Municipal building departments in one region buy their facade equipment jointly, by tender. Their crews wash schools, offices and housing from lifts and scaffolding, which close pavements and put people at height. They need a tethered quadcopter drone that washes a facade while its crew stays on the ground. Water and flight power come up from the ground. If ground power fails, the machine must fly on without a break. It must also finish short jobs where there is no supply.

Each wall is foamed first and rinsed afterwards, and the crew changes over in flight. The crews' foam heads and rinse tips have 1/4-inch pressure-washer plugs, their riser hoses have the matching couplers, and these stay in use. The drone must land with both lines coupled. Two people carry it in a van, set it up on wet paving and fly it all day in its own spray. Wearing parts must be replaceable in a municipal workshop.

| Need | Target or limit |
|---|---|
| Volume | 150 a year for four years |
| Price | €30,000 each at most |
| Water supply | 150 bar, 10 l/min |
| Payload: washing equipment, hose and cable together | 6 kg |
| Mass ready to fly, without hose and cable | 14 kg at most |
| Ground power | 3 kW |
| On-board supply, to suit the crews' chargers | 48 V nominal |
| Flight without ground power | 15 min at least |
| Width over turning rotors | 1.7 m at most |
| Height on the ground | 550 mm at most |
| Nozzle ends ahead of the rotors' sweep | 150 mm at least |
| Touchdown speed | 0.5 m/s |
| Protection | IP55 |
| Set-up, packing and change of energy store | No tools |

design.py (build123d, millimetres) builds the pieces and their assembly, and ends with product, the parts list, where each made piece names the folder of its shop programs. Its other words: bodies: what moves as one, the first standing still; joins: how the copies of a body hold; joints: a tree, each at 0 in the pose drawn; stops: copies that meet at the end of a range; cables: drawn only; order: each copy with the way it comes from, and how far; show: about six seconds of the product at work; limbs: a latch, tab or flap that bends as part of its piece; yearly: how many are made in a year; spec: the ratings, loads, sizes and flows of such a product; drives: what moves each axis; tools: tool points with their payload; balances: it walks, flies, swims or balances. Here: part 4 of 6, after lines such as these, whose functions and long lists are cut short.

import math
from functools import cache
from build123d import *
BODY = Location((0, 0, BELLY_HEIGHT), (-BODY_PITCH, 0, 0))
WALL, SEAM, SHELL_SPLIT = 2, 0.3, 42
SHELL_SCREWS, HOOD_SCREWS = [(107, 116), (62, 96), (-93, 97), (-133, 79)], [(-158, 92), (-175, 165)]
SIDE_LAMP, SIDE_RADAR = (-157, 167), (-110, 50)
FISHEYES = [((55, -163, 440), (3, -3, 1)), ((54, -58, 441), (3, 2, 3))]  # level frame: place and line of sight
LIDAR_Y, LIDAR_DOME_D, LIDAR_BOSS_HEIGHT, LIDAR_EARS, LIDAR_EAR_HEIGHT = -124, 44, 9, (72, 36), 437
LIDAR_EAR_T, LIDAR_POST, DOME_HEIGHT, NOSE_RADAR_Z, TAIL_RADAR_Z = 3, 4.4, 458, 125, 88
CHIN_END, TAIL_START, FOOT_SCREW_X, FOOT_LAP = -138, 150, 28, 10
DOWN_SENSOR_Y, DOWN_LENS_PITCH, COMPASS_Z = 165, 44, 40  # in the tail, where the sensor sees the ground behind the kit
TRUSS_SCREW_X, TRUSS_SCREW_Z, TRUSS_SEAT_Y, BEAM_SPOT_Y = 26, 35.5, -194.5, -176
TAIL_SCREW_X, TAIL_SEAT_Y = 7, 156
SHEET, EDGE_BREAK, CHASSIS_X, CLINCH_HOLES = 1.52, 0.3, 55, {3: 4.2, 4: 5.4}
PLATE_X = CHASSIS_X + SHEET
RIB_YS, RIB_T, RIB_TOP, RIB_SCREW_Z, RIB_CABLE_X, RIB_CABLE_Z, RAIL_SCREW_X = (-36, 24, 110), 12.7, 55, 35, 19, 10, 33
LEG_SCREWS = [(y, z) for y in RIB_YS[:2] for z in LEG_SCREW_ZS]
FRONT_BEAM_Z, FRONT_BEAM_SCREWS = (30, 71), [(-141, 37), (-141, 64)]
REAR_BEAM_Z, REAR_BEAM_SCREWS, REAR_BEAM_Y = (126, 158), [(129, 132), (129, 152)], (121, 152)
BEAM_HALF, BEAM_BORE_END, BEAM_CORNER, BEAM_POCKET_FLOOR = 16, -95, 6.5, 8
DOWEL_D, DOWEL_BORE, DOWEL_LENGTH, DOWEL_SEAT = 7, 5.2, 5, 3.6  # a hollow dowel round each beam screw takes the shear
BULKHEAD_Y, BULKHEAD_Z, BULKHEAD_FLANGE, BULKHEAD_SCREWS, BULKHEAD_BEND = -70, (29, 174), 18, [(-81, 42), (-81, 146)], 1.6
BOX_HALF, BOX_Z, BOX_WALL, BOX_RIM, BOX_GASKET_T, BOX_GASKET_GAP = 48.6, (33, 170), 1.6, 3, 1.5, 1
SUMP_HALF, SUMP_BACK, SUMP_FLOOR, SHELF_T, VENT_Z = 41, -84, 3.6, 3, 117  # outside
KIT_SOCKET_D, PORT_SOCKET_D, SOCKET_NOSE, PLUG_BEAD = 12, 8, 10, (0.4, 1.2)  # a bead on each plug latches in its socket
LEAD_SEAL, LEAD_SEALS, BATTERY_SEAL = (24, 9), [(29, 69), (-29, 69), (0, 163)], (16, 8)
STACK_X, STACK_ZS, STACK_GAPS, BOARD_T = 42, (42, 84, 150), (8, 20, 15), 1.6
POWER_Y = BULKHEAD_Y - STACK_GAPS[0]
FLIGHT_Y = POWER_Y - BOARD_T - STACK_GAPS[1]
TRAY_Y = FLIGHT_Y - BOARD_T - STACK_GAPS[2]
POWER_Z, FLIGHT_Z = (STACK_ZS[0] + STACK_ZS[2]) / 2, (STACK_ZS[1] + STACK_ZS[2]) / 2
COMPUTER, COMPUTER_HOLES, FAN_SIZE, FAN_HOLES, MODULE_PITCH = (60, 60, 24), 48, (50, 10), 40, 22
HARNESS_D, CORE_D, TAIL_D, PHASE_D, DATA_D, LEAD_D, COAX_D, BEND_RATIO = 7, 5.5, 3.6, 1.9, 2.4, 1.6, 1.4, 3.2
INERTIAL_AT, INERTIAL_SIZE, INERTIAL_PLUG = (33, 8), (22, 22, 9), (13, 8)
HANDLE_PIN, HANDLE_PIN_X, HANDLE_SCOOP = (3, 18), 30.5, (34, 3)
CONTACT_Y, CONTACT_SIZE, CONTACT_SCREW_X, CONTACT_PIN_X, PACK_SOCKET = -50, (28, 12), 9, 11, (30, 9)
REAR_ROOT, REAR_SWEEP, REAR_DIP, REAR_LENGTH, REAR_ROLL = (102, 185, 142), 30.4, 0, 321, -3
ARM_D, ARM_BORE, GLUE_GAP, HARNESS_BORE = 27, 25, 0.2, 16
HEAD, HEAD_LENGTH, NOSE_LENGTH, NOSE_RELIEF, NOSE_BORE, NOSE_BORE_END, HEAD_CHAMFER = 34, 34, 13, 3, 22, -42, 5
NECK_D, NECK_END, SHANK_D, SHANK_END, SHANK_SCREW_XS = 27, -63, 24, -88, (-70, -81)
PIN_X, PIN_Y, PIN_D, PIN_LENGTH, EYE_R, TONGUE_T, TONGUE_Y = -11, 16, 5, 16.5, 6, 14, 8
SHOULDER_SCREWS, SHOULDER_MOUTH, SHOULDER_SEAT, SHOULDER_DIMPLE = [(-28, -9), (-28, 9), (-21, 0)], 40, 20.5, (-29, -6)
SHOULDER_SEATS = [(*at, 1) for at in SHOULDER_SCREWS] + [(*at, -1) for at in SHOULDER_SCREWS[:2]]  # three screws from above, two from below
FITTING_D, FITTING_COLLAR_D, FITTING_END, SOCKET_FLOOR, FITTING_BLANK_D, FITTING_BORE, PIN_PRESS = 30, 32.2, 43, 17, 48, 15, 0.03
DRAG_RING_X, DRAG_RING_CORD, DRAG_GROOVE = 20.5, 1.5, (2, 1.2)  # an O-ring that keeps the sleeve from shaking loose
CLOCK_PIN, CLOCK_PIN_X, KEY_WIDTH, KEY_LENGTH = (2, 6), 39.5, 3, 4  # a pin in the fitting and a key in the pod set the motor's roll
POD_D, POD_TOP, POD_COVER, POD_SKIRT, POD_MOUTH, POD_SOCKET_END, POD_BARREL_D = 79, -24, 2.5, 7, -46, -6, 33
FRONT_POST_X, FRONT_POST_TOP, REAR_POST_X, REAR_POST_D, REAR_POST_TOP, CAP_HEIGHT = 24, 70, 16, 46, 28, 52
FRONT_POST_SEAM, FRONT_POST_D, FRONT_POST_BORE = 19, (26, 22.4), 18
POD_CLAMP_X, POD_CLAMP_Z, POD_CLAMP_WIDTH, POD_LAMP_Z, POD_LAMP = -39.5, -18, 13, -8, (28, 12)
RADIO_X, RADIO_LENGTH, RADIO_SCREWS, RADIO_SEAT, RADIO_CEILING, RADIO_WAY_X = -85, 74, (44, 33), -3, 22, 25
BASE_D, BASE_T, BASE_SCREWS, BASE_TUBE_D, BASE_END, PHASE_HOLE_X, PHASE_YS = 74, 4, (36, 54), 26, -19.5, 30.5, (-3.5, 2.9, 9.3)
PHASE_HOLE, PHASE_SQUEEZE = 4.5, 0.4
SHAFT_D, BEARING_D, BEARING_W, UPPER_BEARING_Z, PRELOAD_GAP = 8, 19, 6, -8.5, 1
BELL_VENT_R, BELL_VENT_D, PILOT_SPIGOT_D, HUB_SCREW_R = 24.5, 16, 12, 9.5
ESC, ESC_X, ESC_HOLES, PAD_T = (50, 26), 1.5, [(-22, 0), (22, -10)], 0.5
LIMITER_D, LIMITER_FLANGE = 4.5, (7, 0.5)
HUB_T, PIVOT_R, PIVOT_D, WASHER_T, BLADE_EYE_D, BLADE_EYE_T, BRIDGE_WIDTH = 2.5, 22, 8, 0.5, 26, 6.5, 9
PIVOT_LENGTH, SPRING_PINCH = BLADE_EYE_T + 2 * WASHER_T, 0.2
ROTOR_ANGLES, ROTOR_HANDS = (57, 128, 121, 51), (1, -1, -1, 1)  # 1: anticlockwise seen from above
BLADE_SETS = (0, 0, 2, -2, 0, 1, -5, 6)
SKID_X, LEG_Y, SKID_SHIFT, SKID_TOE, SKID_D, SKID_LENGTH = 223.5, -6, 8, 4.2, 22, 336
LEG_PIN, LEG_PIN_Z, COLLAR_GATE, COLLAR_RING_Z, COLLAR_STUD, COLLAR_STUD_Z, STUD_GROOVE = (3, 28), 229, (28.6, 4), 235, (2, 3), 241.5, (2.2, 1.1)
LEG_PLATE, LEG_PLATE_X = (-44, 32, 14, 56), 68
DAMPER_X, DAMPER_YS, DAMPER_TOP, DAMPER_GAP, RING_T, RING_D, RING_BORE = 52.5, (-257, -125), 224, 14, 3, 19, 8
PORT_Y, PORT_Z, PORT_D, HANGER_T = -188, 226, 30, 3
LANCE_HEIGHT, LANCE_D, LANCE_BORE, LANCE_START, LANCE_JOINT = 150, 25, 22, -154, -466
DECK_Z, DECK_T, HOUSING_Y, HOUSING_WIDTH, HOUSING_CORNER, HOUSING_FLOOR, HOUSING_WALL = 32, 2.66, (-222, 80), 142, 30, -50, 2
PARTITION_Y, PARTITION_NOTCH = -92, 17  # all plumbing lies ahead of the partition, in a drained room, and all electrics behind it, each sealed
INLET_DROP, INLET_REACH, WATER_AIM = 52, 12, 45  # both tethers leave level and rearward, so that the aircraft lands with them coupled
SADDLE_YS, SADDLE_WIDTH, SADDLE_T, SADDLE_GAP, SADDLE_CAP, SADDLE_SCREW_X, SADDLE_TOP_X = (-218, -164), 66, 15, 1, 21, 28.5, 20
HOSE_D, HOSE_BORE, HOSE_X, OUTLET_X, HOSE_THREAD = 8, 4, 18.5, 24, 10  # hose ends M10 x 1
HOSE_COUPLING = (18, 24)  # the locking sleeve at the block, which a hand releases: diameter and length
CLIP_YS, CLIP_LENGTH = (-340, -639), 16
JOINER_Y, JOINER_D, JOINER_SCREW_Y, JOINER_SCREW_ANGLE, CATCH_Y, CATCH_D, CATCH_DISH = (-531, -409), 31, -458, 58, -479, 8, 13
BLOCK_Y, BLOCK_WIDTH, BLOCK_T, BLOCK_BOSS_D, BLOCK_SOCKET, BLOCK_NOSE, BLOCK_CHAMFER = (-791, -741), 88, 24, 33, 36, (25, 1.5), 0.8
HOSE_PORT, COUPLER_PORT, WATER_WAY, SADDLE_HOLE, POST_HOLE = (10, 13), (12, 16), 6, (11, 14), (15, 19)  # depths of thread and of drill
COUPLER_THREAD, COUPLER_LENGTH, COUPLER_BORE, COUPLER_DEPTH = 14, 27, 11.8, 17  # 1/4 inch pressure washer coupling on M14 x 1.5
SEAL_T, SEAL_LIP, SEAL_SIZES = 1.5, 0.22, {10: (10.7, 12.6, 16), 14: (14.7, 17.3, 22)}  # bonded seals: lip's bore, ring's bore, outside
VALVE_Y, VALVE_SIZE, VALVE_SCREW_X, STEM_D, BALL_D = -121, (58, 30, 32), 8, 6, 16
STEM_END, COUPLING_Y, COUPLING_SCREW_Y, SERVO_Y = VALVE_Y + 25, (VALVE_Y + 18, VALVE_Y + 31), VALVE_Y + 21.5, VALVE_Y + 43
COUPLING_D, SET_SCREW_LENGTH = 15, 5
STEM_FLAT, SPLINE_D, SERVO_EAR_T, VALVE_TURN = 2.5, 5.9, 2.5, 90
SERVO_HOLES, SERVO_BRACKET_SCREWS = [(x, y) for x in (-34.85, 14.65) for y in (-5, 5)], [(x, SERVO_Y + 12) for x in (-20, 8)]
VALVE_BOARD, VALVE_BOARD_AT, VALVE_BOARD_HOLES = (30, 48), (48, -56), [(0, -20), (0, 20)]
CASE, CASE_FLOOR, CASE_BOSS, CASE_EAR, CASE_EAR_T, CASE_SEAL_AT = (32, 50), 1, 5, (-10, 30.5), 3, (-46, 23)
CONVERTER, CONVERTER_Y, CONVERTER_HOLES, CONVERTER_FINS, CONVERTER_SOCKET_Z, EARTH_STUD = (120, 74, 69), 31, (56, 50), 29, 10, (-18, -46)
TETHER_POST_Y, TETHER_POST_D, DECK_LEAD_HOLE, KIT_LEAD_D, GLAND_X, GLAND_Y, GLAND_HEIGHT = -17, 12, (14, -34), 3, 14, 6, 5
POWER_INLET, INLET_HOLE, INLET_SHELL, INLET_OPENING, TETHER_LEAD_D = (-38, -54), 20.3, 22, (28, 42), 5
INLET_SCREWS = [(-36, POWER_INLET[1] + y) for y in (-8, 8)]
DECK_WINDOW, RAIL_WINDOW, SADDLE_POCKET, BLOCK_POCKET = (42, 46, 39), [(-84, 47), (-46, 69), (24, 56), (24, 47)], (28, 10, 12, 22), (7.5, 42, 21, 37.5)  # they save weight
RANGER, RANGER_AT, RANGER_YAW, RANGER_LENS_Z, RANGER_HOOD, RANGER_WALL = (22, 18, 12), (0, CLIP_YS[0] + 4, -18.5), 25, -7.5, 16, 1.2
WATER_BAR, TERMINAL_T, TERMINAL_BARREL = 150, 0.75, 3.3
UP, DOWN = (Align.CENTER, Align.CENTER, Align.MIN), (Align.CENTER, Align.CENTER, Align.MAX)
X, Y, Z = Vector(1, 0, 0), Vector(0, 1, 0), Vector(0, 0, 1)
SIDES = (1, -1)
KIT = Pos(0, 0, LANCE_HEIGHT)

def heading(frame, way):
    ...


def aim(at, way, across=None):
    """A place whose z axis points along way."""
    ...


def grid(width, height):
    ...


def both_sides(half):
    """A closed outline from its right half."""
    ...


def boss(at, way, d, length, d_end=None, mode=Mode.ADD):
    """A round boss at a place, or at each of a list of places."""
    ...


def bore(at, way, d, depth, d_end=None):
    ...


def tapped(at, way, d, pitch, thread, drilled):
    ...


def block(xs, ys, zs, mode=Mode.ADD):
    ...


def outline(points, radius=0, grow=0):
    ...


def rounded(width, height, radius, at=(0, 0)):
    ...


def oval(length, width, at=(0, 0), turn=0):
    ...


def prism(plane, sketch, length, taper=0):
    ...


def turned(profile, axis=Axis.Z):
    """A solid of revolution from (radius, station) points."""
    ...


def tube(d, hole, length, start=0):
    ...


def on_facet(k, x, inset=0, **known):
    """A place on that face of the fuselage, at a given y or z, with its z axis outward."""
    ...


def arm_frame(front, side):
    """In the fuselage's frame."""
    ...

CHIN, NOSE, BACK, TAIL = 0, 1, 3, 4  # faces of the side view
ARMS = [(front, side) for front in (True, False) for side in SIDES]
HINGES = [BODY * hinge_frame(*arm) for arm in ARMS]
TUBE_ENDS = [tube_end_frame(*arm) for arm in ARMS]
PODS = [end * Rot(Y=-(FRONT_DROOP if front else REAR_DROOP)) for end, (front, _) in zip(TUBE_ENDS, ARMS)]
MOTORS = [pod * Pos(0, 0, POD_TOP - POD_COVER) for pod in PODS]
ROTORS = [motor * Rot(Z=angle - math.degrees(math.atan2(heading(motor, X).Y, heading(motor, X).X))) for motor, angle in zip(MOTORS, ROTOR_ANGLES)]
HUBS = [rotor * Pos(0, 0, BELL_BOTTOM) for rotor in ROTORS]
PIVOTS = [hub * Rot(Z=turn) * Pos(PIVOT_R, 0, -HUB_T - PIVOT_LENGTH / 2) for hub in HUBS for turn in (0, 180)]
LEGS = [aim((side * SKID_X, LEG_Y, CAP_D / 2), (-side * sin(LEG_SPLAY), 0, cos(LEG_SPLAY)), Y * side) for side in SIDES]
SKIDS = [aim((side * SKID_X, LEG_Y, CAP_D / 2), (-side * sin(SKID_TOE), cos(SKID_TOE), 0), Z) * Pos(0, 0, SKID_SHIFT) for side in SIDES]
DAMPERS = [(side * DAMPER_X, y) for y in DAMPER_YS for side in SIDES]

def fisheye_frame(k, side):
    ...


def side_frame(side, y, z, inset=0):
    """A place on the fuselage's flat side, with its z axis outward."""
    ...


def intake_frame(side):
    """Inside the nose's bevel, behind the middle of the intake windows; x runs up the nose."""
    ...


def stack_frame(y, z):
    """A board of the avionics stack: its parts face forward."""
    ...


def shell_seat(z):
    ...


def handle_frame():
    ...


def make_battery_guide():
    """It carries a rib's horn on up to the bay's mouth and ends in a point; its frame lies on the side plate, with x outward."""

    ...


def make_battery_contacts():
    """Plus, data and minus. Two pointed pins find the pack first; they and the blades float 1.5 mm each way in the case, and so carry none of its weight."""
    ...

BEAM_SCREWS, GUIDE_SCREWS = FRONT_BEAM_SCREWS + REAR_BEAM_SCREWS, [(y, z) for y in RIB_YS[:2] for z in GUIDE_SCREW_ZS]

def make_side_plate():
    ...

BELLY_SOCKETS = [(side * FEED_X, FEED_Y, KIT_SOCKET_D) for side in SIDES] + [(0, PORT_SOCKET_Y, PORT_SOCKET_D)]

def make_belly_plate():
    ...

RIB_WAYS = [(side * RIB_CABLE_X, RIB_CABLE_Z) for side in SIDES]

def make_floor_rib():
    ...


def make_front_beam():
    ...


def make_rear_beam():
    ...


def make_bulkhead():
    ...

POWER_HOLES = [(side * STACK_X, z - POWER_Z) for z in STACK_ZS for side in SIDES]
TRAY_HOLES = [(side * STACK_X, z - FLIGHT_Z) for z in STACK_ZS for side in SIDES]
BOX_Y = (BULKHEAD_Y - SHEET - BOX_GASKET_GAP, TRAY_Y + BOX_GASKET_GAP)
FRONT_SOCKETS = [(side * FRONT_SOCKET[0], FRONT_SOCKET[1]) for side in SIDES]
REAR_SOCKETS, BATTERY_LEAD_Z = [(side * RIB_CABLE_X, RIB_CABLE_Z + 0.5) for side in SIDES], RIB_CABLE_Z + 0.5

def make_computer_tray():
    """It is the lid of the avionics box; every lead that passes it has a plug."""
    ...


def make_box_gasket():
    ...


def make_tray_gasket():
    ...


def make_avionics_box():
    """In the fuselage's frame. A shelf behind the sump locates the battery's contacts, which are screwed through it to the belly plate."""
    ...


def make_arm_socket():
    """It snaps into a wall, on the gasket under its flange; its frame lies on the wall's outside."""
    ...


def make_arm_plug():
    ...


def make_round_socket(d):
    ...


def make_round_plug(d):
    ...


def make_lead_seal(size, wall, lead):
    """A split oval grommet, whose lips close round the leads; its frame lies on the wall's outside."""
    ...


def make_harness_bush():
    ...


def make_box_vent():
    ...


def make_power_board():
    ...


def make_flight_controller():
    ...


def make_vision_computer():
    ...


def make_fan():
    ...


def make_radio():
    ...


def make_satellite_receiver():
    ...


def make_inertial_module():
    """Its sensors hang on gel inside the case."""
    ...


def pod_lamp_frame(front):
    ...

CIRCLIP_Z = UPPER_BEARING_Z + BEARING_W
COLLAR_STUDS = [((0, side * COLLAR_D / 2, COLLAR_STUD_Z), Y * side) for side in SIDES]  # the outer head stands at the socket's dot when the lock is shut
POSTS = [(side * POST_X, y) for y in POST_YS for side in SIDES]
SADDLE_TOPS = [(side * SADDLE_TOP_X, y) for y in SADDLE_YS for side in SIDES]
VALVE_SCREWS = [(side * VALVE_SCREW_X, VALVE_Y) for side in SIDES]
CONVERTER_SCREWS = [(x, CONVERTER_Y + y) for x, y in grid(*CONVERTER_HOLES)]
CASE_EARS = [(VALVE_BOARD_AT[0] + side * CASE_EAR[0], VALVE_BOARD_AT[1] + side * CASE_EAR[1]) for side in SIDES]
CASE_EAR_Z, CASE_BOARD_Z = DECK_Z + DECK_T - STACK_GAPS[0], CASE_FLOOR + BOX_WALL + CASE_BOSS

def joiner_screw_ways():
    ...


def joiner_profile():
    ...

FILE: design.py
def make_lance_sleeve():
    (front, rear), hole = JOINER_Y, (LANCE_D + GLUE_GAP) / 2
    with BuildPart() as sleeve:
        add(turned([*joiner_profile(), (hole + 0.4, rear), (hole, rear - 0.4), (hole, front + 0.4), (hole + 0.4, front)], Axis.Y))
        bore((0, CATCH_Y, 0), Z, CATCH_D + 0.1, JOINER_D)
        bore((0, CATCH_Y, JOINER_D / 2), -Z, CATCH_DISH, (CATCH_DISH - CATCH_D) / 2, CATCH_D)  # lets a fingertip sink the button
        for way in joiner_screw_ways():
            bore((0, JOINER_SCREW_Y, 0), way, 3, JOINER_D)
    return sleeve.part


def make_lance_catch():
    """A snap button on its leaf spring inside the front tube."""
    z = math.sqrt(LANCE_BORE**2 - 10**2) / 2 - 0.35
    with BuildPart() as catch:
        with BuildSketch(Plane.XZ):
            with BuildLine():
                FilletPolyline((6, z), (-6, z), (-41.7, 2.4), (-41.7, -2.4), (-6, -z), (6, -z), radius=1.8)
            trace(line_width=0.6)
        extrude(amount=5, both=True)
        boss((0, 0, z), Z, CATCH_D, LANCE_D / 2 + 4 - z)
        fillet(catch.edges().group_by(Axis.Z)[-1], 3.2)
    return catch.part


@cache
def make_hose_clip():
    """Its frame lies along the lance, with y up."""
    with BuildPart() as clip:
        with BuildSketch(Plane.XY.offset(-CLIP_LENGTH / 2)) as section:
            Circle(LANCE_D / 2 + 3)
            RectangleRounded(2 * HOSE_X + 20, 16, 6)
            fillet([v for v in section.vertices() if 10 < abs(v.X) < 15 and abs(v.Y) > 5], 4)
            Circle((LANCE_D + GLUE_GAP) / 2, mode=Mode.SUBTRACT)
            with GridLocations(2 * HOSE_X, 0, 2, 1):
                Circle(HOSE_D / 2 + 0.4, mode=Mode.SUBTRACT)
                Rectangle(HOSE_D - 1, 10, align=(Align.CENTER, Align.MAX), mode=Mode.SUBTRACT)
        extrude(amount=CLIP_LENGTH)
    return clip.part


def ranger_frame():
    """On the ranger's top, in the kit's frame."""
    return Pos(*RANGER_AT) * Rot(Z=RANGER_YAW)


def make_ranger_hood():
    """In the kit's frame. It is bonded under the first hose clip, and open below the lenses, so that it drains."""
    (width, depth, height), wall = RANGER, RANGER_WALL
    half, front = width / 2 + GLUE_GAP / 2, -depth / 2 - RANGER_HOOD
    with BuildPart() as sleeve:
        block((-half - wall, half + wall), (front, depth / 2), (-height - GLUE_GAP - wall, wall))
        fillet(sleeve.edges().filter_by(Axis.Y), wall)
        block((-half, half), (front, depth / 2), (-height - GLUE_GAP, 0), Mode.SUBTRACT)
        block((-half, half), (front, -depth / 2), (-2 * height, 0), Mode.SUBTRACT)
        split(bisect_by=Plane((0, front, -height / 2), z_dir=(0, 1, 1)))
    with BuildPart() as hood:
        block((-8, 8), (CLIP_YS[0] - CLIP_LENGTH / 2, CLIP_YS[0] + CLIP_LENGTH / 2), (RANGER_AT[2] + wall / 2, -LANCE_D / 2 - 1.5))
        bore((0, CLIP_YS[0] - CLIP_LENGTH, 0), Y, LANCE_D + 6 + GLUE_GAP, 2 * CLIP_LENGTH)
        add(ranger_frame() * sleeve.part)
    return hood.part


def block_outline():
    with BuildSketch() as section:
        RectangleRounded(BLOCK_WIDTH, BLOCK_T, 5)
        Circle(BLOCK_BOSS_D / 2)
        fillet([v for v in section.vertices() if 5 < abs(v.X) < 15 and abs(v.Y) > 5], 8)
    return section.sketch


BLOCK_LENGTH = BLOCK_Y[1] - BLOCK_Y[0]


def block_pocket(side):
    """In the underside."""
    width, length, _, x = BLOCK_POCKET
    return oval(length, width, (side * x, BLOCK_LENGTH / 2), 90)


def make_nozzle_block():
    """Its frame lies on the rear face, with z toward the nozzles and y up."""
    with BuildPart() as head:
        add(prism(Plane.XY, block_outline(), BLOCK_LENGTH))
        chamfer(head.faces().filter_by(Plane.XY).edges(), BLOCK_CHAMFER)
        boss((0, 0, BLOCK_LENGTH), Z, *BLOCK_NOSE)
        bore((0, 0, 0), Z, LANCE_D + GLUE_GAP, BLOCK_SOCKET)
        bore((0, 0, 0), Z, LANCE_D + GLUE_GAP + 1, 0.5, LANCE_D + GLUE_GAP)
        for side in SIDES:
            tapped((side * OUTLET_X, 0, 0), Z, HOSE_THREAD, 1, *HOSE_PORT)
            tapped((side * OUTLET_X, 0, BLOCK_LENGTH), -Z, COUPLER_THREAD, 1.5, *COUPLER_PORT)
            bore((side * OUTLET_X, 0, 0), Z, WATER_WAY, BLOCK_LENGTH)
            add(prism(Plane.XZ.offset(BLOCK_T / 2), block_pocket(side), -BLOCK_POCKET[2]), mode=Mode.SUBTRACT)
    return head.part


VALVE_FRONT = VALVE_Y - VALVE_SIZE[1] / 2


@cache
def make_seal_ring(thread):
    _, hole, d = SEAL_SIZES[thread]
    return tube(d, hole, SEAL_T)


@cache
def make_seal_lip(thread):
    """As sold: the fitting presses it down to the ring's thickness."""
    r, ring = (d / 2 for d in SEAL_SIZES[thread][:2])
    flank = [(r, 0.3 * SEAL_T), (0.75 * r + 0.25 * ring, -SEAL_LIP), ((r + ring) / 2, -SEAL_LIP), (ring, 0)]
    return turned(flank + [(x, SEAL_T - z) for x, z in flank[::-1]])


@cache
def make_lance_hose():
    """With a crimped M10 x 1 end at the valve, and at the block a coupling whose plug is screwed in."""
    start, end, (near, far), (sleeve, length) = Vector(HOSE_X, VALVE_FRONT, 0), Vector(OUTLET_X, BLOCK_Y[1], 0), CLIP_YS, HOSE_COUPLING
    grip = end + Y * (SEAL_T + 4)  # behind the plug's hexagon
    straight = grip + Y * (length + 2)
    with BuildPart() as hose:
        with BuildLine() as path:
            Line(start, (HOSE_X, near - 8))
            Spline((HOSE_X, near - 8), *[(HOSE_X + 1.6, y) for y in JOINER_Y[::-1]], (HOSE_X, far + 8), tangents=(-Y, -Y))
            Line((HOSE_X, far + 8), (HOSE_X, far - 8))
            Spline((HOSE_X, far - 8), straight, tangents=(-Y, -Y))
            Line(straight, end)
        with BuildSketch(Plane(start, z_dir=-Y)):
            Circle(HOSE_D / 2)
            Circle(HOSE_BORE / 2, mode=Mode.SUBTRACT)
        sweep(path=path.wire())
        for at, way in ((start, -Y), (end, Y)):
            with BuildSketch(Plane(at, x_dir=Z, z_dir=way).offset(SEAL_T)):
                RegularPolygon(7, 6, major_radius=False)
            extrude(amount=4)
            boss(at - way * 8, way, HOSE_THREAD, 20)
            bore(at - way * 8, way, HOSE_BORE, 21)
        boss(grip, Y, sleeve, length)
        bore(grip, Y, HOSE_BORE, length + 1)
    return hose.part


@cache
def make_quick_coupler():
    """Its frame lies on the block's face."""
    end, r = COUPLER_LENGTH, COUPLER_BORE / 2
    collar = [(9, 7), (10.8, 7), (10.8, 10.5), (10, 11), (10, 14.5), (10.8, 15), (10.8, 18), (10, 18.5), (10, 22), (10.8, 22.5), (10.8, end - 0.6), (10.2, end)]
    with BuildPart() as coupler:
        add(turned([(3, -10), (COUPLER_THREAD / 2, -10), (COUPLER_THREAD / 2, SEAL_T), (8.4, SEAL_T), (8.4, 7), *collar, (r, end), (r, end - COUPLER_DEPTH), (3, end - COUPLER_DEPTH)]))
        with BuildSketch(Plane.XY.offset(SEAL_T)):
            RegularPolygon(9.5, 6, major_radius=False)
            Circle(4, mode=Mode.SUBTRACT)
        extrude(amount=4.5)
        add(tube(COUPLER_BORE + 1, COUPLER_BORE - 1, 2.4, end - 9.2))  # the ring of locking balls
    return coupler.part


def plug_profile():
    """The 1/4 inch plug, from its tip to the coupler's mouth at 0."""
    r = COUPLER_BORE / 2 - 0.05
    return [(4.4, -COUPLER_DEPTH), (4.4, -12), (r, -10.8), (r, -9.4), (r - 0.7, -9.4), (r - 0.7, -6.6), (r, -6.6), (r, 2)]


def make_rinse_tip():
    return turned([(2, -COUPLER_DEPTH), *plug_profile(), (4, 2), (4, 11.5), (0.58, 11.5), (0.58, 9), (2, 7)])


def make_tip_collar():
    with BuildPart() as collar:
        add(turned([(4, 2), (9, 2), (10, 5), (13.5, 9), (13.5, 11), (12, 12), (4, 12)]))
        with PolarLocations(21.5, 6, start_angle=30):
            Cylinder(10, 30, mode=Mode.SUBTRACT)
    return collar.part


def make_foam_head_stem():
    with BuildPart() as stem:
        add(turned([(2, -COUPLER_DEPTH), *plug_profile(), (7.5, 2), (7.5, 4), (8.5, 4), (8.5, 18), (7, 18), (7, 46), (0.8, 46), (0.8, 42), (2, 40)]))
        with BuildSketch(Plane.XY.offset(17)):
            RegularPolygon(8.5, 6, major_radius=False)
            Circle(5, mode=Mode.SUBTRACT)
        extrude(amount=18)
    return stem.part


def make_foam_head():
    with BuildPart() as head:
        add(turned([(7, 35), (12, 35), (15.5, 43), (15.5, 76), (13.6, 92), (13.6, 93), (14.8, 94), (14.8, 97), (13.4, 98), (12.4, 134), (11.4, 135), (9.5, 135), (9.5, 60), (7, 50)]))
        with Locations((0, 0, 63)):
            with PolarLocations(17, 8, start_angle=22.5):
                Cylinder(3.4, 59, mode=Mode.SUBTRACT)
    return head.part


def make_valve_body():
    """Three-way ball valve, inlet below and both outlets forward; its frame lies in the ball."""
    width, depth, height = VALVE_SIZE
    with BuildPart() as valve:
        Box(width, depth, height)
        block((-14, 14), (-8, 8), (0, DECK_Z))
        Sphere(BALL_D / 2 + 0.05, mode=Mode.SUBTRACT)
        bore((0, 0, 0), Y, STEM_D + 0.1, depth)
        bore((0, 0, 0), -Z, 5, height)
        bore((0, 0, -height / 2), Z, HOSE_THREAD, 7)
        for side in SIDES:
            bore((0, 0, 0), X * side, 5, HOSE_X + 3)
            bore((side * HOSE_X, 3, 0), -Y, 5.4, depth)
            bore((side * HOSE_X, -depth / 2, 0), Y, HOSE_THREAD, 9)
            bore((side * VALVE_SCREW_X, 0, DECK_Z), -Z, 4, 10)
    return valve.part


def make_valve_ball():
    end = STEM_END - VALVE_Y
    with BuildPart() as ball:
        Sphere(BALL_D / 2)
        boss((0, 0, 0), Y, STEM_D, end)
        bore((0, 0, 2.8), -Z, 4.8, BALL_D)
        bore((0, 0, 0), X, 4.4, BALL_D)
        block((-4, 4), (COUPLING_Y[0] - VALVE_Y, end), (-4, -STEM_FLAT), Mode.SUBTRACT)  # the flat that drives it
    return ball.part


def make_water_inlet():
    """A swivel elbow on M10 x 1 with a 1/4 inch plug for the riser hose; it hangs below its frame, and the plug points along x."""
    plug = [(0, INLET_REACH + COUPLER_DEPTH), *[(r, INLET_REACH - z) for r, z in plug_profile()], (6, INLET_REACH - 2.5), (6, 0), (0, 0)]
    with BuildPart() as inlet:
        add(turned([(0, 6), (HOSE_THREAD / 2, 6), (HOSE_THREAD / 2, -SEAL_T), (6, -SEAL_T), (6, 9 - INLET_DROP), (7.5, 9 - INLET_DROP), (7.5, -8 - INLET_DROP), (0, -8 - INLET_DROP)]))
        add(Pos(0, 0, -INLET_DROP) * turned(plug, Axis.X))
        with BuildSketch(Plane.XY.offset(-SEAL_T)):
            RegularPolygon(7, 6, major_radius=False)
        extrude(amount=-8)
        bore((0, 0, 6), -Z, 4.4, INLET_DROP + 9)
        bore((0, 0, -INLET_DROP), X, 4.2, INLET_REACH + COUPLER_DEPTH)
    return inlet.part


def make_valve_coupling():
    start, end = COUPLING_Y
    with BuildPart() as coupling:
        boss((0, start, 0), Y, COUPLING_D, end - start)
        chamfer(coupling.edges().filter_by(GeomType.CIRCLE), 0.4)
        bore((0, start, 0), Y, STEM_D, STEM_END - start)
        bore((0, STEM_END, 0), Y, SPLINE_D, end - STEM_END)
        block((-2, 2), (start, STEM_END), (-4, -STEM_FLAT))
        bore((0, COUPLING_SCREW_Y, 0), -Z, 3, COUPLING_D)
    return coupling.part


def make_servo_case():
    """A standard servo; its frame lies under the ears, on the output's axis."""
    with BuildPart() as case:
        add(prism(Plane.XY.offset(-26.7), rounded(40.4, 20, 1, (-10.1, 0)), 36.7))
        add(prism(Plane.XY, rounded(54.5, 20, 1.6, (-10.1, 0)), SERVO_EAR_T))
        for x, d in ((0, 13), (-8, 10)):
            boss((x, 0, 10), Z, d, 1.6)
        bore((0, 0, 9.6), Z, 6.3, 2)
        for x, y in SERVO_HOLES:
            bore((x, y, 0), Z, 4.4, SERVO_EAR_T)
    return case.part


def make_servo_output():
    """The 25-tooth spline."""
    with BuildPart() as output:
        boss((0, 0, 9.6), Z, SPLINE_D, 7.8)
        bore((0, 0, 17.4), -Z, 3, 2)
    return output.part


def make_servo_bracket():
    """In the kit's frame. Its tongue stands in the partition's notch."""
    half = PARTITION_NOTCH / 2
    with BuildPart() as bracket:
        block((-41, 21), (SERVO_Y, SERVO_Y + 7), (-13, DECK_Z))
        block((-26, 14), (SERVO_Y, SERVO_Y + 17), (DECK_Z - 9, DECK_Z))
        block((-half, half), (PARTITION_Y, SERVO_Y), (DECK_Z - 3, DECK_Z))
        add(prism(Plane.XZ.offset(-PARTITION_Y - 1), outline(both_sides([(half - 0.2, 10.4), (half + 0.2, DECK_Z)])), 2))
        block((-30.6, 10.4), (SERVO_Y, SERVO_Y + 7), (-10.3, 10.3), Mode.SUBTRACT)
        for x, z in SERVO_HOLES:
            bore((x, SERVO_Y, z), Y, 2.3, 7)
        for x, y in SERVO_BRACKET_SCREWS:
            bore((x, y, DECK_Z), -Z, 2.3, 9)
    return bracket.part


def converter_socket_frame():
    return aim((POWER_INLET[0], -CONVERTER[1] / 2, CONVERTER_SOCKET_Z - DECK_Z), -Y, X)


def make_converter():
    """It hangs below its frame. Its two fans draw through the housing's floor and blow into the fins."""
    width, depth, height = CONVERTER
    with BuildPart() as converter:
        add(prism(Plane.XY, rounded(width, depth, 8), CONVERTER_FINS - height))
        with GridLocations(6.4, 0, 17, 1):
            Box(1.6, depth - 4, height, align=DOWN)
        with Locations(*[aim((side * (FAN_SIZE[0] / 2 + 0.6), 0, -height), -Z) for side in SIDES]):
            add(make_fan())
        for x, y in grid(*CONVERTER_HOLES):
            bore((x, y, 0), -Z, 4, 9)
        boss([(side * GLAND_X, GLAND_Y - CONVERTER_Y, 0) for side in SIDES], Z, 11, GLAND_HEIGHT)
        add(converter_socket_frame() * make_round_socket(KIT_SOCKET_D))
    return converter.part


TETHER_POST_LENGTH = DECK_Z - HOUSING_FLOOR
POST_LENGTH = TETHER_POST_LENGTH - HOUSING_WALL


def make_tether_post():
    """It passes through the housing's floor, so that the eye bolt seats on metal."""
    with BuildPart() as post:
        Cylinder(TETHER_POST_D / 2, TETHER_POST_LENGTH, align=UP)
        chamfer(post.edges().filter_by(GeomType.CIRCLE), 0.5)
        tapped((0, 0, 0), Z, 6, 1, *POST_HOLE)
        tapped((0, 0, TETHER_POST_LENGTH), -Z, 6, 1, *POST_HOLE)
    return post.part


def make_eye_bolt():
    with BuildPart() as bolt:
        add(turned([(0, -13), (2.4, -13), (3, -12.4), (3, 0), (10, 0), (10, 2.7), (2.2, 6), (0, 6)]))
        with Locations(Location((0, 0, 18), (90, 0, 0))):
            Torus(14, 4)
    return bolt.part


def make_power_inlet():
    """An angled panel socket, M20 x 1, whose leads are potted into its back shell; its flange lies on z = 0, and its mouth faces along x."""
    with BuildPart() as inlet:
        add(turned([(0, -INLET_SHELL), (7.5, -INLET_SHELL), (8.5, 2 - INLET_SHELL), (8.5, -9), (10, -9), (10, 0), (13, 0), (13, 3), (11, 3), (11, 25), (9, 27), (0, 27)]))
        boss((0, 0, 15), X, 20, 26)
        bore((26, 0, 15), -X, 16, 10)
    return inlet.part


def make_earth_stud():
    return turned([(0, 0), (2, 0), (2, 9.52), (1.55, 10), (0, 10)])


def make_earth_terminal():
    """A crimp ring for M4; its wire leaves along x."""
    with BuildPart() as terminal:
        with BuildSketch():
            Circle(4)
            with Locations((3.4, 0)):
                Rectangle(6.8, 2.8)
            Circle(2.15, mode=Mode.SUBTRACT)
        extrude(amount=TERMINAL_T)
        boss((6.2, 0, TERMINAL_BARREL / 2), X, TERMINAL_BARREL, 4.8)
        bore((6.8, 0, TERMINAL_BARREL / 2), X, TERMINAL_BARREL - 2 * TERMINAL_T, 4.8)
    return terminal.part


def make_inlet_nut():
    with BuildPart() as nut:
        with BuildSketch():
            RegularPolygon(12, 6, major_radius=False)
            Circle(10, mode=Mode.SUBTRACT)
        extrude(amount=3)
    return nut.part


@cache
def make_grommet(hole, wall, lead):
    """Its membrane closes on the lead; its frame lies on the wall's outside."""
    r, lip = hole / 2, 1.2
    return turned([(lead / 2, -wall - lip), (r, -wall - lip), (r + lip, -wall), (r, -wall), (r, 0), (r + lip, 0), (r + lip / 2, lip), (lead / 2, lip)])


@cache
def make_phase_bush():
    """A rubber seal, drawn as sold: the hole squeezes it onto the lead. Its mouth is flared for the lead's bend."""
    r, lead = (PHASE_HOLE + PHASE_SQUEEZE) / 2, PHASE_D / 2
    return turned([(lead + 0.75, -BASE_T), (r - 0.4, -BASE_T), (r, 0.8 - BASE_T), (r, 0), (r + 0.6, 0), (r + 0.6, 0.6), (lead, 0.6), (lead, -BASE_T / 2)])


@cache
def make_cable_bush(d, length):
    """It lines a hole in metal; the flange lies on z = 0 and the sleeve points to -z."""
    r, hole = d / 2, d / 2 - 0.6
    return turned([(hole, -length), (r - 0.2, -length), (r, 0.5 - length), (r, 0), (r + 0.7, 0), (r + 0.7, 0.6), (hole, 0.6)])


def make_wall_ranger():
    with BuildPart() as ranger:
        Box(*RANGER, align=DOWN)
        for side in SIDES:
            boss((side * 5, -RANGER[1] / 2, RANGER_LENS_Z), -Y, 7.5, 1.5)
    return ranger.part


# ==== Fasteners
BUTTON_HEADS = {2.5: (4.7, 1.4, 1.5), 3: (5.7, 1.65, 2), 4: (7.6, 2.2, 2.5), 5: (9.5, 2.75, 3), 6: (10.5, 3.3, 4)}  # ISO 7380: head, height, key
PAN_HEADS = {2.2: (4.2, 1.8), 2.9: (5.5, 2.4)}


@cache
def make_button_screw(d, length):
    head, height, key = BUTTON_HEADS[d]
    with BuildPart() as screw:
        with BuildSketch(Plane.XZ):
            with BuildLine():
                Polyline((0.22 * head, height), (0, height), (0, -length), (0.38 * d, -length), (d / 2, 0.12 * d - length), (d / 2, 0), (head / 2, 0), (head / 2, 0.15 * height))
                ThreePointArc((head / 2, 0.15 * height), (0.385 * head, 0.66 * height), (0.22 * head, height))
            make_face()
        revolve()
        with BuildSketch(Plane.XY.offset(height)):
            RegularPolygon(key / 2, 6, major_radius=False)
        extrude(amount=-0.6 * height, mode=Mode.SUBTRACT)
    return screw.part


@cache
def make_countersunk_screw():
    """ISO 10642 M4 x 8."""
    with BuildPart() as screw:
        add(turned([(0, 0), (4.48, 0), (2, -2.48), (2, -7.6), (1.6, -8), (0, -8)]))
        with BuildSketch():
            RegularPolygon(1.25, 6, major_radius=False)
        extrude(amount=-1.8, mode=Mode.SUBTRACT)
    return screw.part


@cache
def make_tapping_screw(d, length):
    head, height = PAN_HEADS[d]
    with BuildPart() as screw:
        add(turned([(0, -length), (0.1 * d, -length), (d / 2, 0.8 * d - length), (d / 2, 0), (head / 2, 0), (head / 2, 0.55 * height), (0.33 * head, height), (0, height)]))
        for turn in (0, 90):
            with Locations(Pos(0, 0, height) * Rot(Z=turn)):
                Box(0.55 * head, 0.12 * head, height, mode=Mode.SUBTRACT)
    return screw.part


@cache
def make_set_screw():
    with BuildPart() as screw:
        add(turned([(0, 0), (1.5, 0), (1.5, 0.35 - SET_SCREW_LENGTH), (1.15, -SET_SCREW_LENGTH), (0, -SET_SCREW_LENGTH)]))
        with BuildSketch():
            RegularPolygon(0.75, 6, major_radius=False)
        extrude(amount=-2, mode=Mode.SUBTRACT)
    return screw.part


@cache
def make_clinch_nut(d):
    shank, (body, height) = CLINCH_HOLES[d], {3: (6.3, 1.5), 4: (7.9, 2)}[d]
    return turned([(d / 2, -0.9), (shank / 2, -0.9), (shank / 2, 0), (body / 2, 0), (body / 2, height), (d / 2, height)])


@cache
def make_clinch_standoff():
    return tube(CLINCH_HOLES[3], 3, STACK_GAPS[0])


@cache
def make_standoff(d, across, length, stud):
    with BuildPart() as standoff:
        with BuildSketch():
            RegularPolygon(across / 2, 6, major_radius=False)
        extrude(amount=length)
        boss((0, 0, 0), -Z, d, stud)
        bore((0, 0, length), -Z, d, 2 * d + 1)
    return standoff.part


@cache
def make_lock_nut():
    with BuildPart() as nut:
        with BuildSketch():
            RegularPolygon(3.5, 6, major_radius=False)
        extrude(amount=3.2)
        boss((0, 0, 3.2), Z, 6.6, 1.8, 5.6)
        bore((0, 0, 0), Z, 4, 5)
    return nut.part


# ==== Where the copies stand. A screw's z axis points out of its hole.
def seats(frame, places, way):
    return [frame * aim(at, way) for at in places]


def flanks(x, places, way=1):
    """On the fuselage's left side, then on its right; x may depend on the height."""
    return [BODY * aim((side * (x(z) if callable(x) else x), y, z), X * side * way) for side in SIDES for y, z in places]


def on_deck(places):
    return seats(KIT, [(x, y, DECK_Z + DECK_T) for x, y in places], Z)


def on_each(frames, *places):
    return [frame * place for frame in frames for place in places]


def tee_frame(leg, skid):
    up, along = heading(leg, Z), heading(skid, Z)
    return aim(leg.position, up, along - up * up.dot(along))


FLIP = Rot(X=180)
RIBS = [BODY * Plane.XZ.offset(-y - RIB_T / 2).location for y in RIB_YS]
FRONT_PODS, REAR_PODS = PODS[:2], PODS[2:]
RADIOS = on_each(TUBE_ENDS[:2], Pos(RADIO_X, 0, 0))
ESCS = on_each(MOTORS, Pos(ESC_X, 0, 0))
FISHEYE_PLACES = [BODY * fisheye_frame(k, side) for side in SIDES for k in range(len(FISHEYES))]
SHOULDERS = [BODY * arm_frame(*arm) for arm in ARMS]
POWER = BODY * stack_frame(POWER_Y, POWER_Z)
FLIGHT = BODY * stack_frame(FLIGHT_Y, FLIGHT_Z)
TRAY = BODY * stack_frame(TRAY_Y, FLIGHT_Z)
FAN = TRAY * Pos(0, 0, SHEET + COMPUTER[2])
ARM_SOCKETS = [BODY * aim((x, y, z), way, X) for y, way, places in ((BOX_Y[1], -Y, FRONT_SOCKETS), (SUMP_BACK, Y, REAR_SOCKETS)) for x, z in places]
SUMP_SOCKETS = seats(BODY, [(x, y, SUMP_FLOOR) for x, y, _ in BELLY_SOCKETS], -Z)
COMPASS = BODY * on_facet(TAIL, 0, WALL, z=COMPASS_Z)
LIDAR = Pos(0, LIDAR_Y, LIDAR_EAR_HEIGHT)
NOZZLE_BLOCK = KIT * aim((0, BLOCK_Y[1], 0), -Y, X)
RINSE, FOAM = (NOZZLE_BLOCK * Pos(side * OUTLET_X, 0, BLOCK_LENGTH + COUPLER_LENGTH) for side in SIDES)
RANGER_PLACE = KIT * ranger_frame()
VALVE = KIT * Pos(0, VALVE_Y, 0)
WATER_INLET = VALVE * Pos(0, 0, -VALVE_SIZE[2] / 2) * Rot(Z=90 - WATER_AIM)
SERVO = KIT * aim((0, SERVO_Y, 0), -Y, X)
VALVE_DRIVER = KIT * Pos(*VALVE_BOARD_AT, CASE_BOARD_Z)
CONVERTER_SOCKET = KIT * Pos(0, CONVERTER_Y, DECK_Z) * converter_socket_frame()
PORTS = ([VALVE * aim((0, 0, -VALVE_SIZE[2] / 2), -Z)] + seats(KIT, [(side * HOSE_X, VALVE_FRONT, 0) for side in SIDES], -Y)
         + seats(NOZZLE_BLOCK, [(side * OUTLET_X, 0, 0) for side in SIDES], -Z))
COUPLERS = on_each([RINSE, FOAM], Pos(0, 0, -COUPLER_LENGTH))
EARTH = KIT * aim((*EARTH_STUD, DECK_Z), -Z, Y)
HUB_PLATE_Z = -HUB_T - PIVOT_LENGTH

PLACES = {
    "Side plate": [BODY * Plane.YZ.offset(x).location for x in (CHASSIS_X, -PLATE_X)],
    "Floor rib": RIBS,
    "Harness bush": on_each(RIBS, *[Pos(x, y, RIB_T) for x, y in RIB_WAYS]),
    "Battery guide": [BODY * Pos(side * CHASSIS_X, y, 0) * Rot(Z=90 - 90 * side) for side in SIDES for y in RIB_YS[:2]],
    "Guide screw": flanks(PLATE_X, GUIDE_SCREWS),
    "Handle pin": on_each([BODY * handle_frame()], *[aim((side * HANDLE_PIN_X, 0, 0), X * side) for side in SIDES]),
    "Beam dowel": [at for screws in (FRONT_BEAM_SCREWS, REAR_BEAM_SCREWS) for at in flanks(CHASSIS_X - DOWEL_SEAT, screws)],
    "Plate nut": flanks(CHASSIS_X, SHELL_SCREWS + HOOD_SCREWS, -1),
    "Bulkhead nut": flanks(CHASSIS_X - SHEET, BULKHEAD_SCREWS, -1),
    "Beam screw": flanks(PLATE_X, BEAM_SCREWS),
    "Chassis screw": flanks(PLATE_X, BULKHEAD_SCREWS + [(y, RIB_SCREW_Z) for y in RIB_YS]),
    "Belly screw": seats(BODY, [(side * RAIL_SCREW_X, RIB_YS[2], 0) for side in SIDES], -Z),
    "Contact screw": seats(BODY, [(side * CONTACT_SCREW_X, CONTACT_Y, 0) for side in SIDES], -Z),
    "Arm socket": ARM_SOCKETS,
    "Arm plug": ARM_SOCKETS,
    "Kit socket": SUMP_SOCKETS[:2],
    "Kit plug": SUMP_SOCKETS[:2],
    "Port socket": SUMP_SOCKETS[2:],
    "Port plug": SUMP_SOCKETS[2:],
    "Lead seal": on_each([TRAY], *[Pos(x, z - FLIGHT_Z, SHEET) for x, z in LEAD_SEALS]),
    "Bulkhead standoff": on_each([POWER], *[Pos(x, y, -STACK_GAPS[0]) for x, y in POWER_HOLES]),
    "Long standoff": on_each([POWER], *[Pos(x, y, BOARD_T) for x, y in POWER_HOLES]),
    "Stack washer": on_each([FLIGHT], *[Pos(x, y, 0) for x, y in TRAY_HOLES[:2]]),
    "Short standoff": on_each([FLIGHT], *[Pos(x, y, BOARD_T) for x, y in TRAY_HOLES]),
    "Tray screw": on_each([TRAY], *[Pos(x, y, SHEET) for x, y in TRAY_HOLES]),
    "Computer screw": seats(TRAY, grid(COMPUTER_HOLES, COMPUTER_HOLES), -Z),
    "Fan screw": on_each([FAN], *[Pos(x, y, FAN_SIZE[1]) for x, y in grid(FAN_HOLES, FAN_HOLES)]),
    "Lidar screw": seats(LIDAR, [(x, y, -LIDAR_EAR_T) for x, y in grid(*LIDAR_EARS)], -Z),
    "Radar": on_each([BODY], on_facet(NOSE, 0, WALL, z=NOSE_RADAR_Z), on_facet(TAIL, 0, WALL, z=TAIL_RADAR_Z), *[side_frame(side, *SIDE_RADAR, WALL) for side in SIDES]),
    "Camera bezel": FISHEYE_PLACES,
    "Fisheye camera": FISHEYE_PLACES,
    "Side lamp": [BODY * side_frame(side, *SIDE_LAMP) for side in SIDES],
    "Intake mesh": [BODY * intake_frame(side) for side in SIDES],
    "Shell screw": flanks(shell_seat, SHELL_SCREWS),
    "Hood screw": flanks(shell_seat, HOOD_SCREWS),
    "Tail screw": seats(BODY, [(side * TAIL_SCREW_X, TAIL_SEAT_Y, REAR_ROOT[2]) for side in SIDES], Y),
    "Tail foot screw": seats(BODY, [(side * FOOT_SCREW_X, TAIL_START - FOOT_LAP, 0) for side in SIDES], -Z),
    "Root bracket": HINGES,
    "Hinge bush": on_each(HINGES, *[aim((PIN_X, PIN_Y, side * HEAD / 2), Z * side) for side in SIDES]),
    "Hinge pin": on_each(HINGES, *[aim((PIN_X, PIN_Y, side * (HEAD / 2 - PIN_LENGTH)), Z * side) for side in SIDES]),
    "Clocking pin": on_each(HINGES, Pos(CLOCK_PIN_X, 0, FITTING_D / 2 - 0.1 - CLOCK_PIN[1])),
    "Sleeve stop": HINGES,
    "Tube bung": TUBE_ENDS,
    "Tube fitting": HINGES,
    "Fitting bush": on_each(HINGES, aim((SOCKET_FLOOR, 0, 0), X)),
    "Lock sleeve": HINGES,

    "Drag ring": on_each(HINGES, aim((DRAG_RING_X, 0, 0), X)),
    "Shank screw": on_each(HINGES, *[aim((x, -BEAM_HALF, 0), -Y) for x in SHANK_SCREW_XS]),
    "Shoulder screw": on_each(SHOULDERS, *[aim((x, y, up * SHOULDER_SEAT), Z * up) for x, y, up in SHOULDER_SEATS]),
    "Front arm tube": TUBE_ENDS[:2],
    "Rear arm tube": TUBE_ENDS[2:],
    "Radio cover": RADIOS,
    "Radio tray": RADIOS,
    "Radio amplifier": on_each(RADIOS, Pos(0, 0, RADIO_CEILING)),
    "Radio screw": on_each(RADIOS, *[aim((x, y, RADIO_SEAT), -Z) for x, y in grid(*RADIO_SCREWS)]),
    "Front pod": FRONT_PODS,
    "Rear pod": REAR_PODS,
    "Pod screw": on_each(TUBE_ENDS, aim((POD_CLAMP_X, -POD_CLAMP_WIDTH / 2, POD_CLAMP_Z), -Y)),
    "Pod lamp": [pod * pod_lamp_frame(front) for pod, (front, _) in zip(PODS, ARMS)],
    "Antenna post": on_each(FRONT_PODS, Pos(FRONT_POST_X, 0, FRONT_POST_SEAM)),
    "Radio antenna": on_each(FRONT_PODS, Pos(FRONT_POST_X, 0, FRONT_POST_TOP - 2)),
    "Satellite antenna": on_each(REAR_PODS, Pos(REAR_POST_X, 0, REAR_POST_TOP + 5)),
    "Antenna cap": on_each(REAR_PODS, Pos(REAR_POST_X, 0, REAR_POST_TOP)),
    "Motor base": MOTORS,
    "Phase bush": on_each(MOTORS, *[aim((PHASE_HOLE_X, y, -BASE_T), -Z) for y in PHASE_YS]),
    "Stator": MOTORS,
    "Screw limiter": on_each(MOTORS, *[Pos(x, y, 0) for x, y in grid(*BASE_SCREWS)]),
    "Motor screw": on_each(MOTORS, *[Pos(x, y, POD_COVER + LIMITER_FLANGE[1]) for x, y in grid(*BASE_SCREWS)]),
    "Pod gasket": MOTORS,
    "Bus capacitor": MOTORS,
    "Preload washer": on_each(MOTORS, Pos(0, 0, UPPER_BEARING_Z - PRELOAD_GAP)),
    "Bearing outer ring": on_each(MOTORS, Pos(0, 0, UPPER_BEARING_Z), Pos(0, 0, BASE_END)),
    "Bearing inner ring": on_each(MOTORS, Pos(0, 0, UPPER_BEARING_Z), Pos(0, 0, BASE_END)),
    "Thermal pad": ESCS,
    "Motor controller": on_each(ESCS, Pos(0, 0, PAD_T)),
    "Controller screw": on_each(ESCS, *[Pos(x, y, PAD_T + BOARD_T) for x, y in ESC_HOLES]),
    "Motor bell": ROTORS,
    "Motor shaft": ROTORS,
    "Magnet ring": ROTORS,
    "Circlip": on_each(ROTORS, Pos(0, 0, CIRCLIP_Z)),
    "Propeller hub": HUBS,
    "Hub screw": on_each(HUBS, *[aim((0, side * HUB_SCREW_R, HUB_PLATE_Z - SHEET), -Z) for side in SIDES]),
    "Hub plate": on_each(HUBS, Pos(0, 0, HUB_PLATE_Z - SHEET)),
    "Pivot screw": on_each(HUBS, *[aim((side * PIVOT_R, 0, HUB_PLATE_Z - SHEET), -Z) for side in SIDES]),
    "Blade washer": on_each(PIVOTS, Pos(0, 0, BLADE_EYE_T / 2)),
    "Blade spring": on_each(PIVOTS, Pos(0, 0, -PIVOT_LENGTH / 2)),
    "Anticlockwise blade": [pivot * Rot(Z=BLADE_SETS[j]) for j, pivot in enumerate(PIVOTS) if ROTOR_HANDS[j // 2] > 0],
    "Clockwise blade": [pivot * Rot(Z=BLADE_SETS[j]) for j, pivot in enumerate(PIVOTS) if ROTOR_HANDS[j // 2] < 0],
    "Leg limiter": flanks(PLATE_X, LEG_SCREWS),
    "Leg screw": flanks(LEG_PLATE_X, LEG_SCREWS),
    "Leg strut": LEGS,
    "Leg collar": LEGS,
    "Collar ring": on_each(LEGS, Pos(0, 0, COLLAR_RING_Z)),
    "Collar stud": on_each(LEGS, *[aim(*stud) for stud in COLLAR_STUDS]),
    "Leg pin": on_each(LEGS, aim((-LEG_PIN[1] / 2, 0, LEG_PIN_Z), X)),
    "Skid tee": [tee_frame(leg, skid) for leg, skid in zip(LEGS, SKIDS)],
    "Skid": SKIDS,
    "Skid cap": on_each(SKIDS, Pos(0, 0, SKID_LENGTH / 2), FLIP * Pos(0, 0, SKID_LENGTH / 2)),
    "Truss screw": seats(BODY, [(side * TRUSS_SCREW_X, TRUSS_SEAT_Y, TRUSS_SCREW_Z) for side in SIDES], -Y),
    "Hanger screw": seats(BODY, [(side * FOOT_SCREW_X, CHIN_END + FOOT_LAP, -HANGER_T) for side in SIDES], -Z),
    "Damper": [Pos(x, y, DAMPER_TOP - DAMPER_GAP / 2) for x, y in DAMPERS],
    "Rail nut": [KIT * Pos(x, y, DECK_Z + 2 * DECK_T) for x, y in sorted(POSTS, reverse=True)],
    "Rail screw": seats(BODY, [(side * RAIL_SCREW_X, y, -DECK_T) for side in SIDES for y in RIB_YS[:2]], -Z),
    "Housing post": seats(KIT, [(x, y, DECK_Z) for x, y in POSTS], -Z),
    "Housing screw": seats(KIT, [(x, y, HOUSING_FLOOR) for x, y in POSTS], -Z),
    "Deck screw": on_deck(SADDLE_TOPS + VALVE_SCREWS + CONVERTER_SCREWS),
    "Inlet bracket nut": seats(KIT, [(*at, DECK_Z - DECK_T) for at in INLET_SCREWS], -Z),
    "Inlet bracket screw": on_deck(INLET_SCREWS),
    "Bracket screw": on_deck(SERVO_BRACKET_SCREWS),
    "Lance saddle": [KIT * aim((0, y, 0), Y, -X) for y in SADDLE_YS],
    "Lance cap": [KIT * aim((0, y, 0), Y, X) for y in SADDLE_YS],
    "Cap screw": seats(KIT, [(side * SADDLE_SCREW_X, y, -SADDLE_CAP) for y in SADDLE_YS for side in SIDES], -Z),
    "Sleeve screw": [KIT * aim(Y * JOINER_SCREW_Y + way * JOINER_D / 2, way) for way in joiner_screw_ways()],
    "Hose clip": [KIT * aim((0, y, 0), -Y, X) for y in CLIP_YS],
    "Lance hose": [KIT, KIT * Rot(Y=180)],
    "Port seal ring": PORTS,
    "Port seal lip": PORTS,
    "Quick coupler": COUPLERS,
    "Coupler seal ring": COUPLERS,
    "Coupler seal lip": COUPLERS,
    "Servo screw": on_each([SERVO], *[Pos(x, y, SERVO_EAR_T) for x, y in SERVO_HOLES]),
    "Deck standoff": seats(KIT, [(*at, DECK_Z + DECK_T) for at in CASE_EARS], -Z),
    "Case screw": seats(KIT, [(*at, CASE_EAR_Z - CASE_EAR_T) for at in CASE_EARS], -Z),
    "Valve board screw": on_each([VALVE_DRIVER], *[Pos(x, y, BOARD_T) for x, y in VALVE_BOARD_HOLES]),
}

if __name__ == "__main__":
    assembly = Compound(children=[
        *[at * make_side_plate() for at in PLACES["Side plate"]],  # Side plate
        *[at * make_floor_rib() for at in PLACES["Floor rib"]],  # Floor rib
        *[at * make_harness_bush() for at in PLACES["Harness bush"]],  # Harness bush
        *[at * make_battery_guide() for at in PLACES["Battery guide"]],  # Battery guide
        *[at * make_tapping_screw(2.9, 6.5) for at in PLACES["Guide screw"]],  # Guide screw
        BODY * make_front_beam(),  # Front beam-1
        BODY * make_rear_beam(),  # Rear beam-1
        BODY * make_bulkhead(),  # Bulkhead-1
        BODY * make_belly_plate(),  # Belly plate-1
        *[at * make_clinch_nut(3) for at in PLACES["Plate nut"]],  # Plate nut
        *[at * make_clinch_nut(3) for at in PLACES["Bulkhead nut"]],  # Bulkhead nut
        *[at * tube(DOWEL_D, DOWEL_BORE, DOWEL_LENGTH) for at in PLACES["Beam dowel"]],  # Beam dowel
        *[at * make_button_screw(5, 12) for at in PLACES["Beam screw"]],  # Beam screw
        *[at * make_button_screw(3, 6) for at in PLACES["Chassis screw"]],  # Chassis screw
        *[at * make_button_screw(4, 12) for at in PLACES["Belly screw"]],  # Belly screw
        BODY * Pos(0, CONTACT_Y, SHEET + SHELF_T) * make_battery_contacts(),  # Battery contacts-1
        *[at * make_button_screw(3, 10) for at in PLACES["Contact screw"]],  # Contact screw
        BODY * make_avionics_box(),  # Avionics box-1
        BODY * stack_frame(BOX_Y[0] + BOX_GASKET_T, 0) * make_box_gasket(),  # Box gasket-1
        BODY * stack_frame(BOX_Y[1], 0) * make_tray_gasket(),  # Tray gasket-1
        BODY * aim((BOX_HALF + BOX_WALL, FLIGHT_Y, VENT_Z), X) * make_box_vent(),  # Box vent-1
        *[at * make_arm_socket() for at in PLACES["Arm socket"]],  # Arm socket
        *[at * make_arm_plug() for at in PLACES["Arm plug"]],  # Arm plug
        *[at * make_round_socket(KIT_SOCKET_D) for at in PLACES["Kit socket"]],  # Kit socket
        *[at * make_round_plug(KIT_SOCKET_D) for at in PLACES["Kit plug"]],  # Kit plug
        *[at * make_round_socket(PORT_SOCKET_D) for at in PLACES["Port socket"]],  # Port socket
        *[at * make_round_plug(PORT_SOCKET_D) for at in PLACES["Port plug"]],  # Port plug
        *[at * make_lead_seal(LEAD_SEAL, SHEET, DATA_D) for at in PLACES["Lead seal"]],  # Lead seal
        BODY * aim((0, SUMP_BACK, BATTERY_LEAD_Z), Y, X) * make_lead_seal(BATTERY_SEAL, BOX_WALL, CORE_D),  # Battery lead seal-1
        *[at * make_clinch_standoff() for at in PLACES["Bulkhead standoff"]],  # Bulkhead standoff
        POWER * make_power_board(),  # Power board-1
        *[at * make_standoff(3, 5.5, STACK_GAPS[1], 6) for at in PLACES["Long standoff"]],  # Long standoff
        FLIGHT * make_flight_controller(),  # Flight controller-1
        FLIGHT * Pos(*INERTIAL_AT, BOARD_T) * make_inertial_module(),  # Inertial module-1
        *[at * tube(6, 3.2, BOARD_T) for at in PLACES["Stack washer"]],  # Stack washer
        *[at * make_standoff(3, 5.5, STACK_GAPS[2], 6) for at in PLACES["Short standoff"]],  # Short standoff
        TRAY * make_computer_tray(),  # Computer tray-1
        *[at * make_button_screw(3, 6) for at in PLACES["Tray screw"]],  # Tray screw
        TRAY * Pos(0, 0, SHEET) * make_vision_computer(),  # Vision computer-1
        *[at * make_button_screw(3, 6) for at in PLACES["Computer screw"]],  # Computer screw
        FAN * make_fan(),  # Fan-1
        *[at * make_button_screw(3, 16) for at in PLACES["Fan screw"]],  # Fan screw
        TRAY * Pos(0, MODULE_PITCH / 2, 0) * make_radio(),  # Radio-1
        TRAY * Pos(0, -MODULE_PITCH / 2, 0) * make_satellite_receiver(),  # Satellite receiver-1
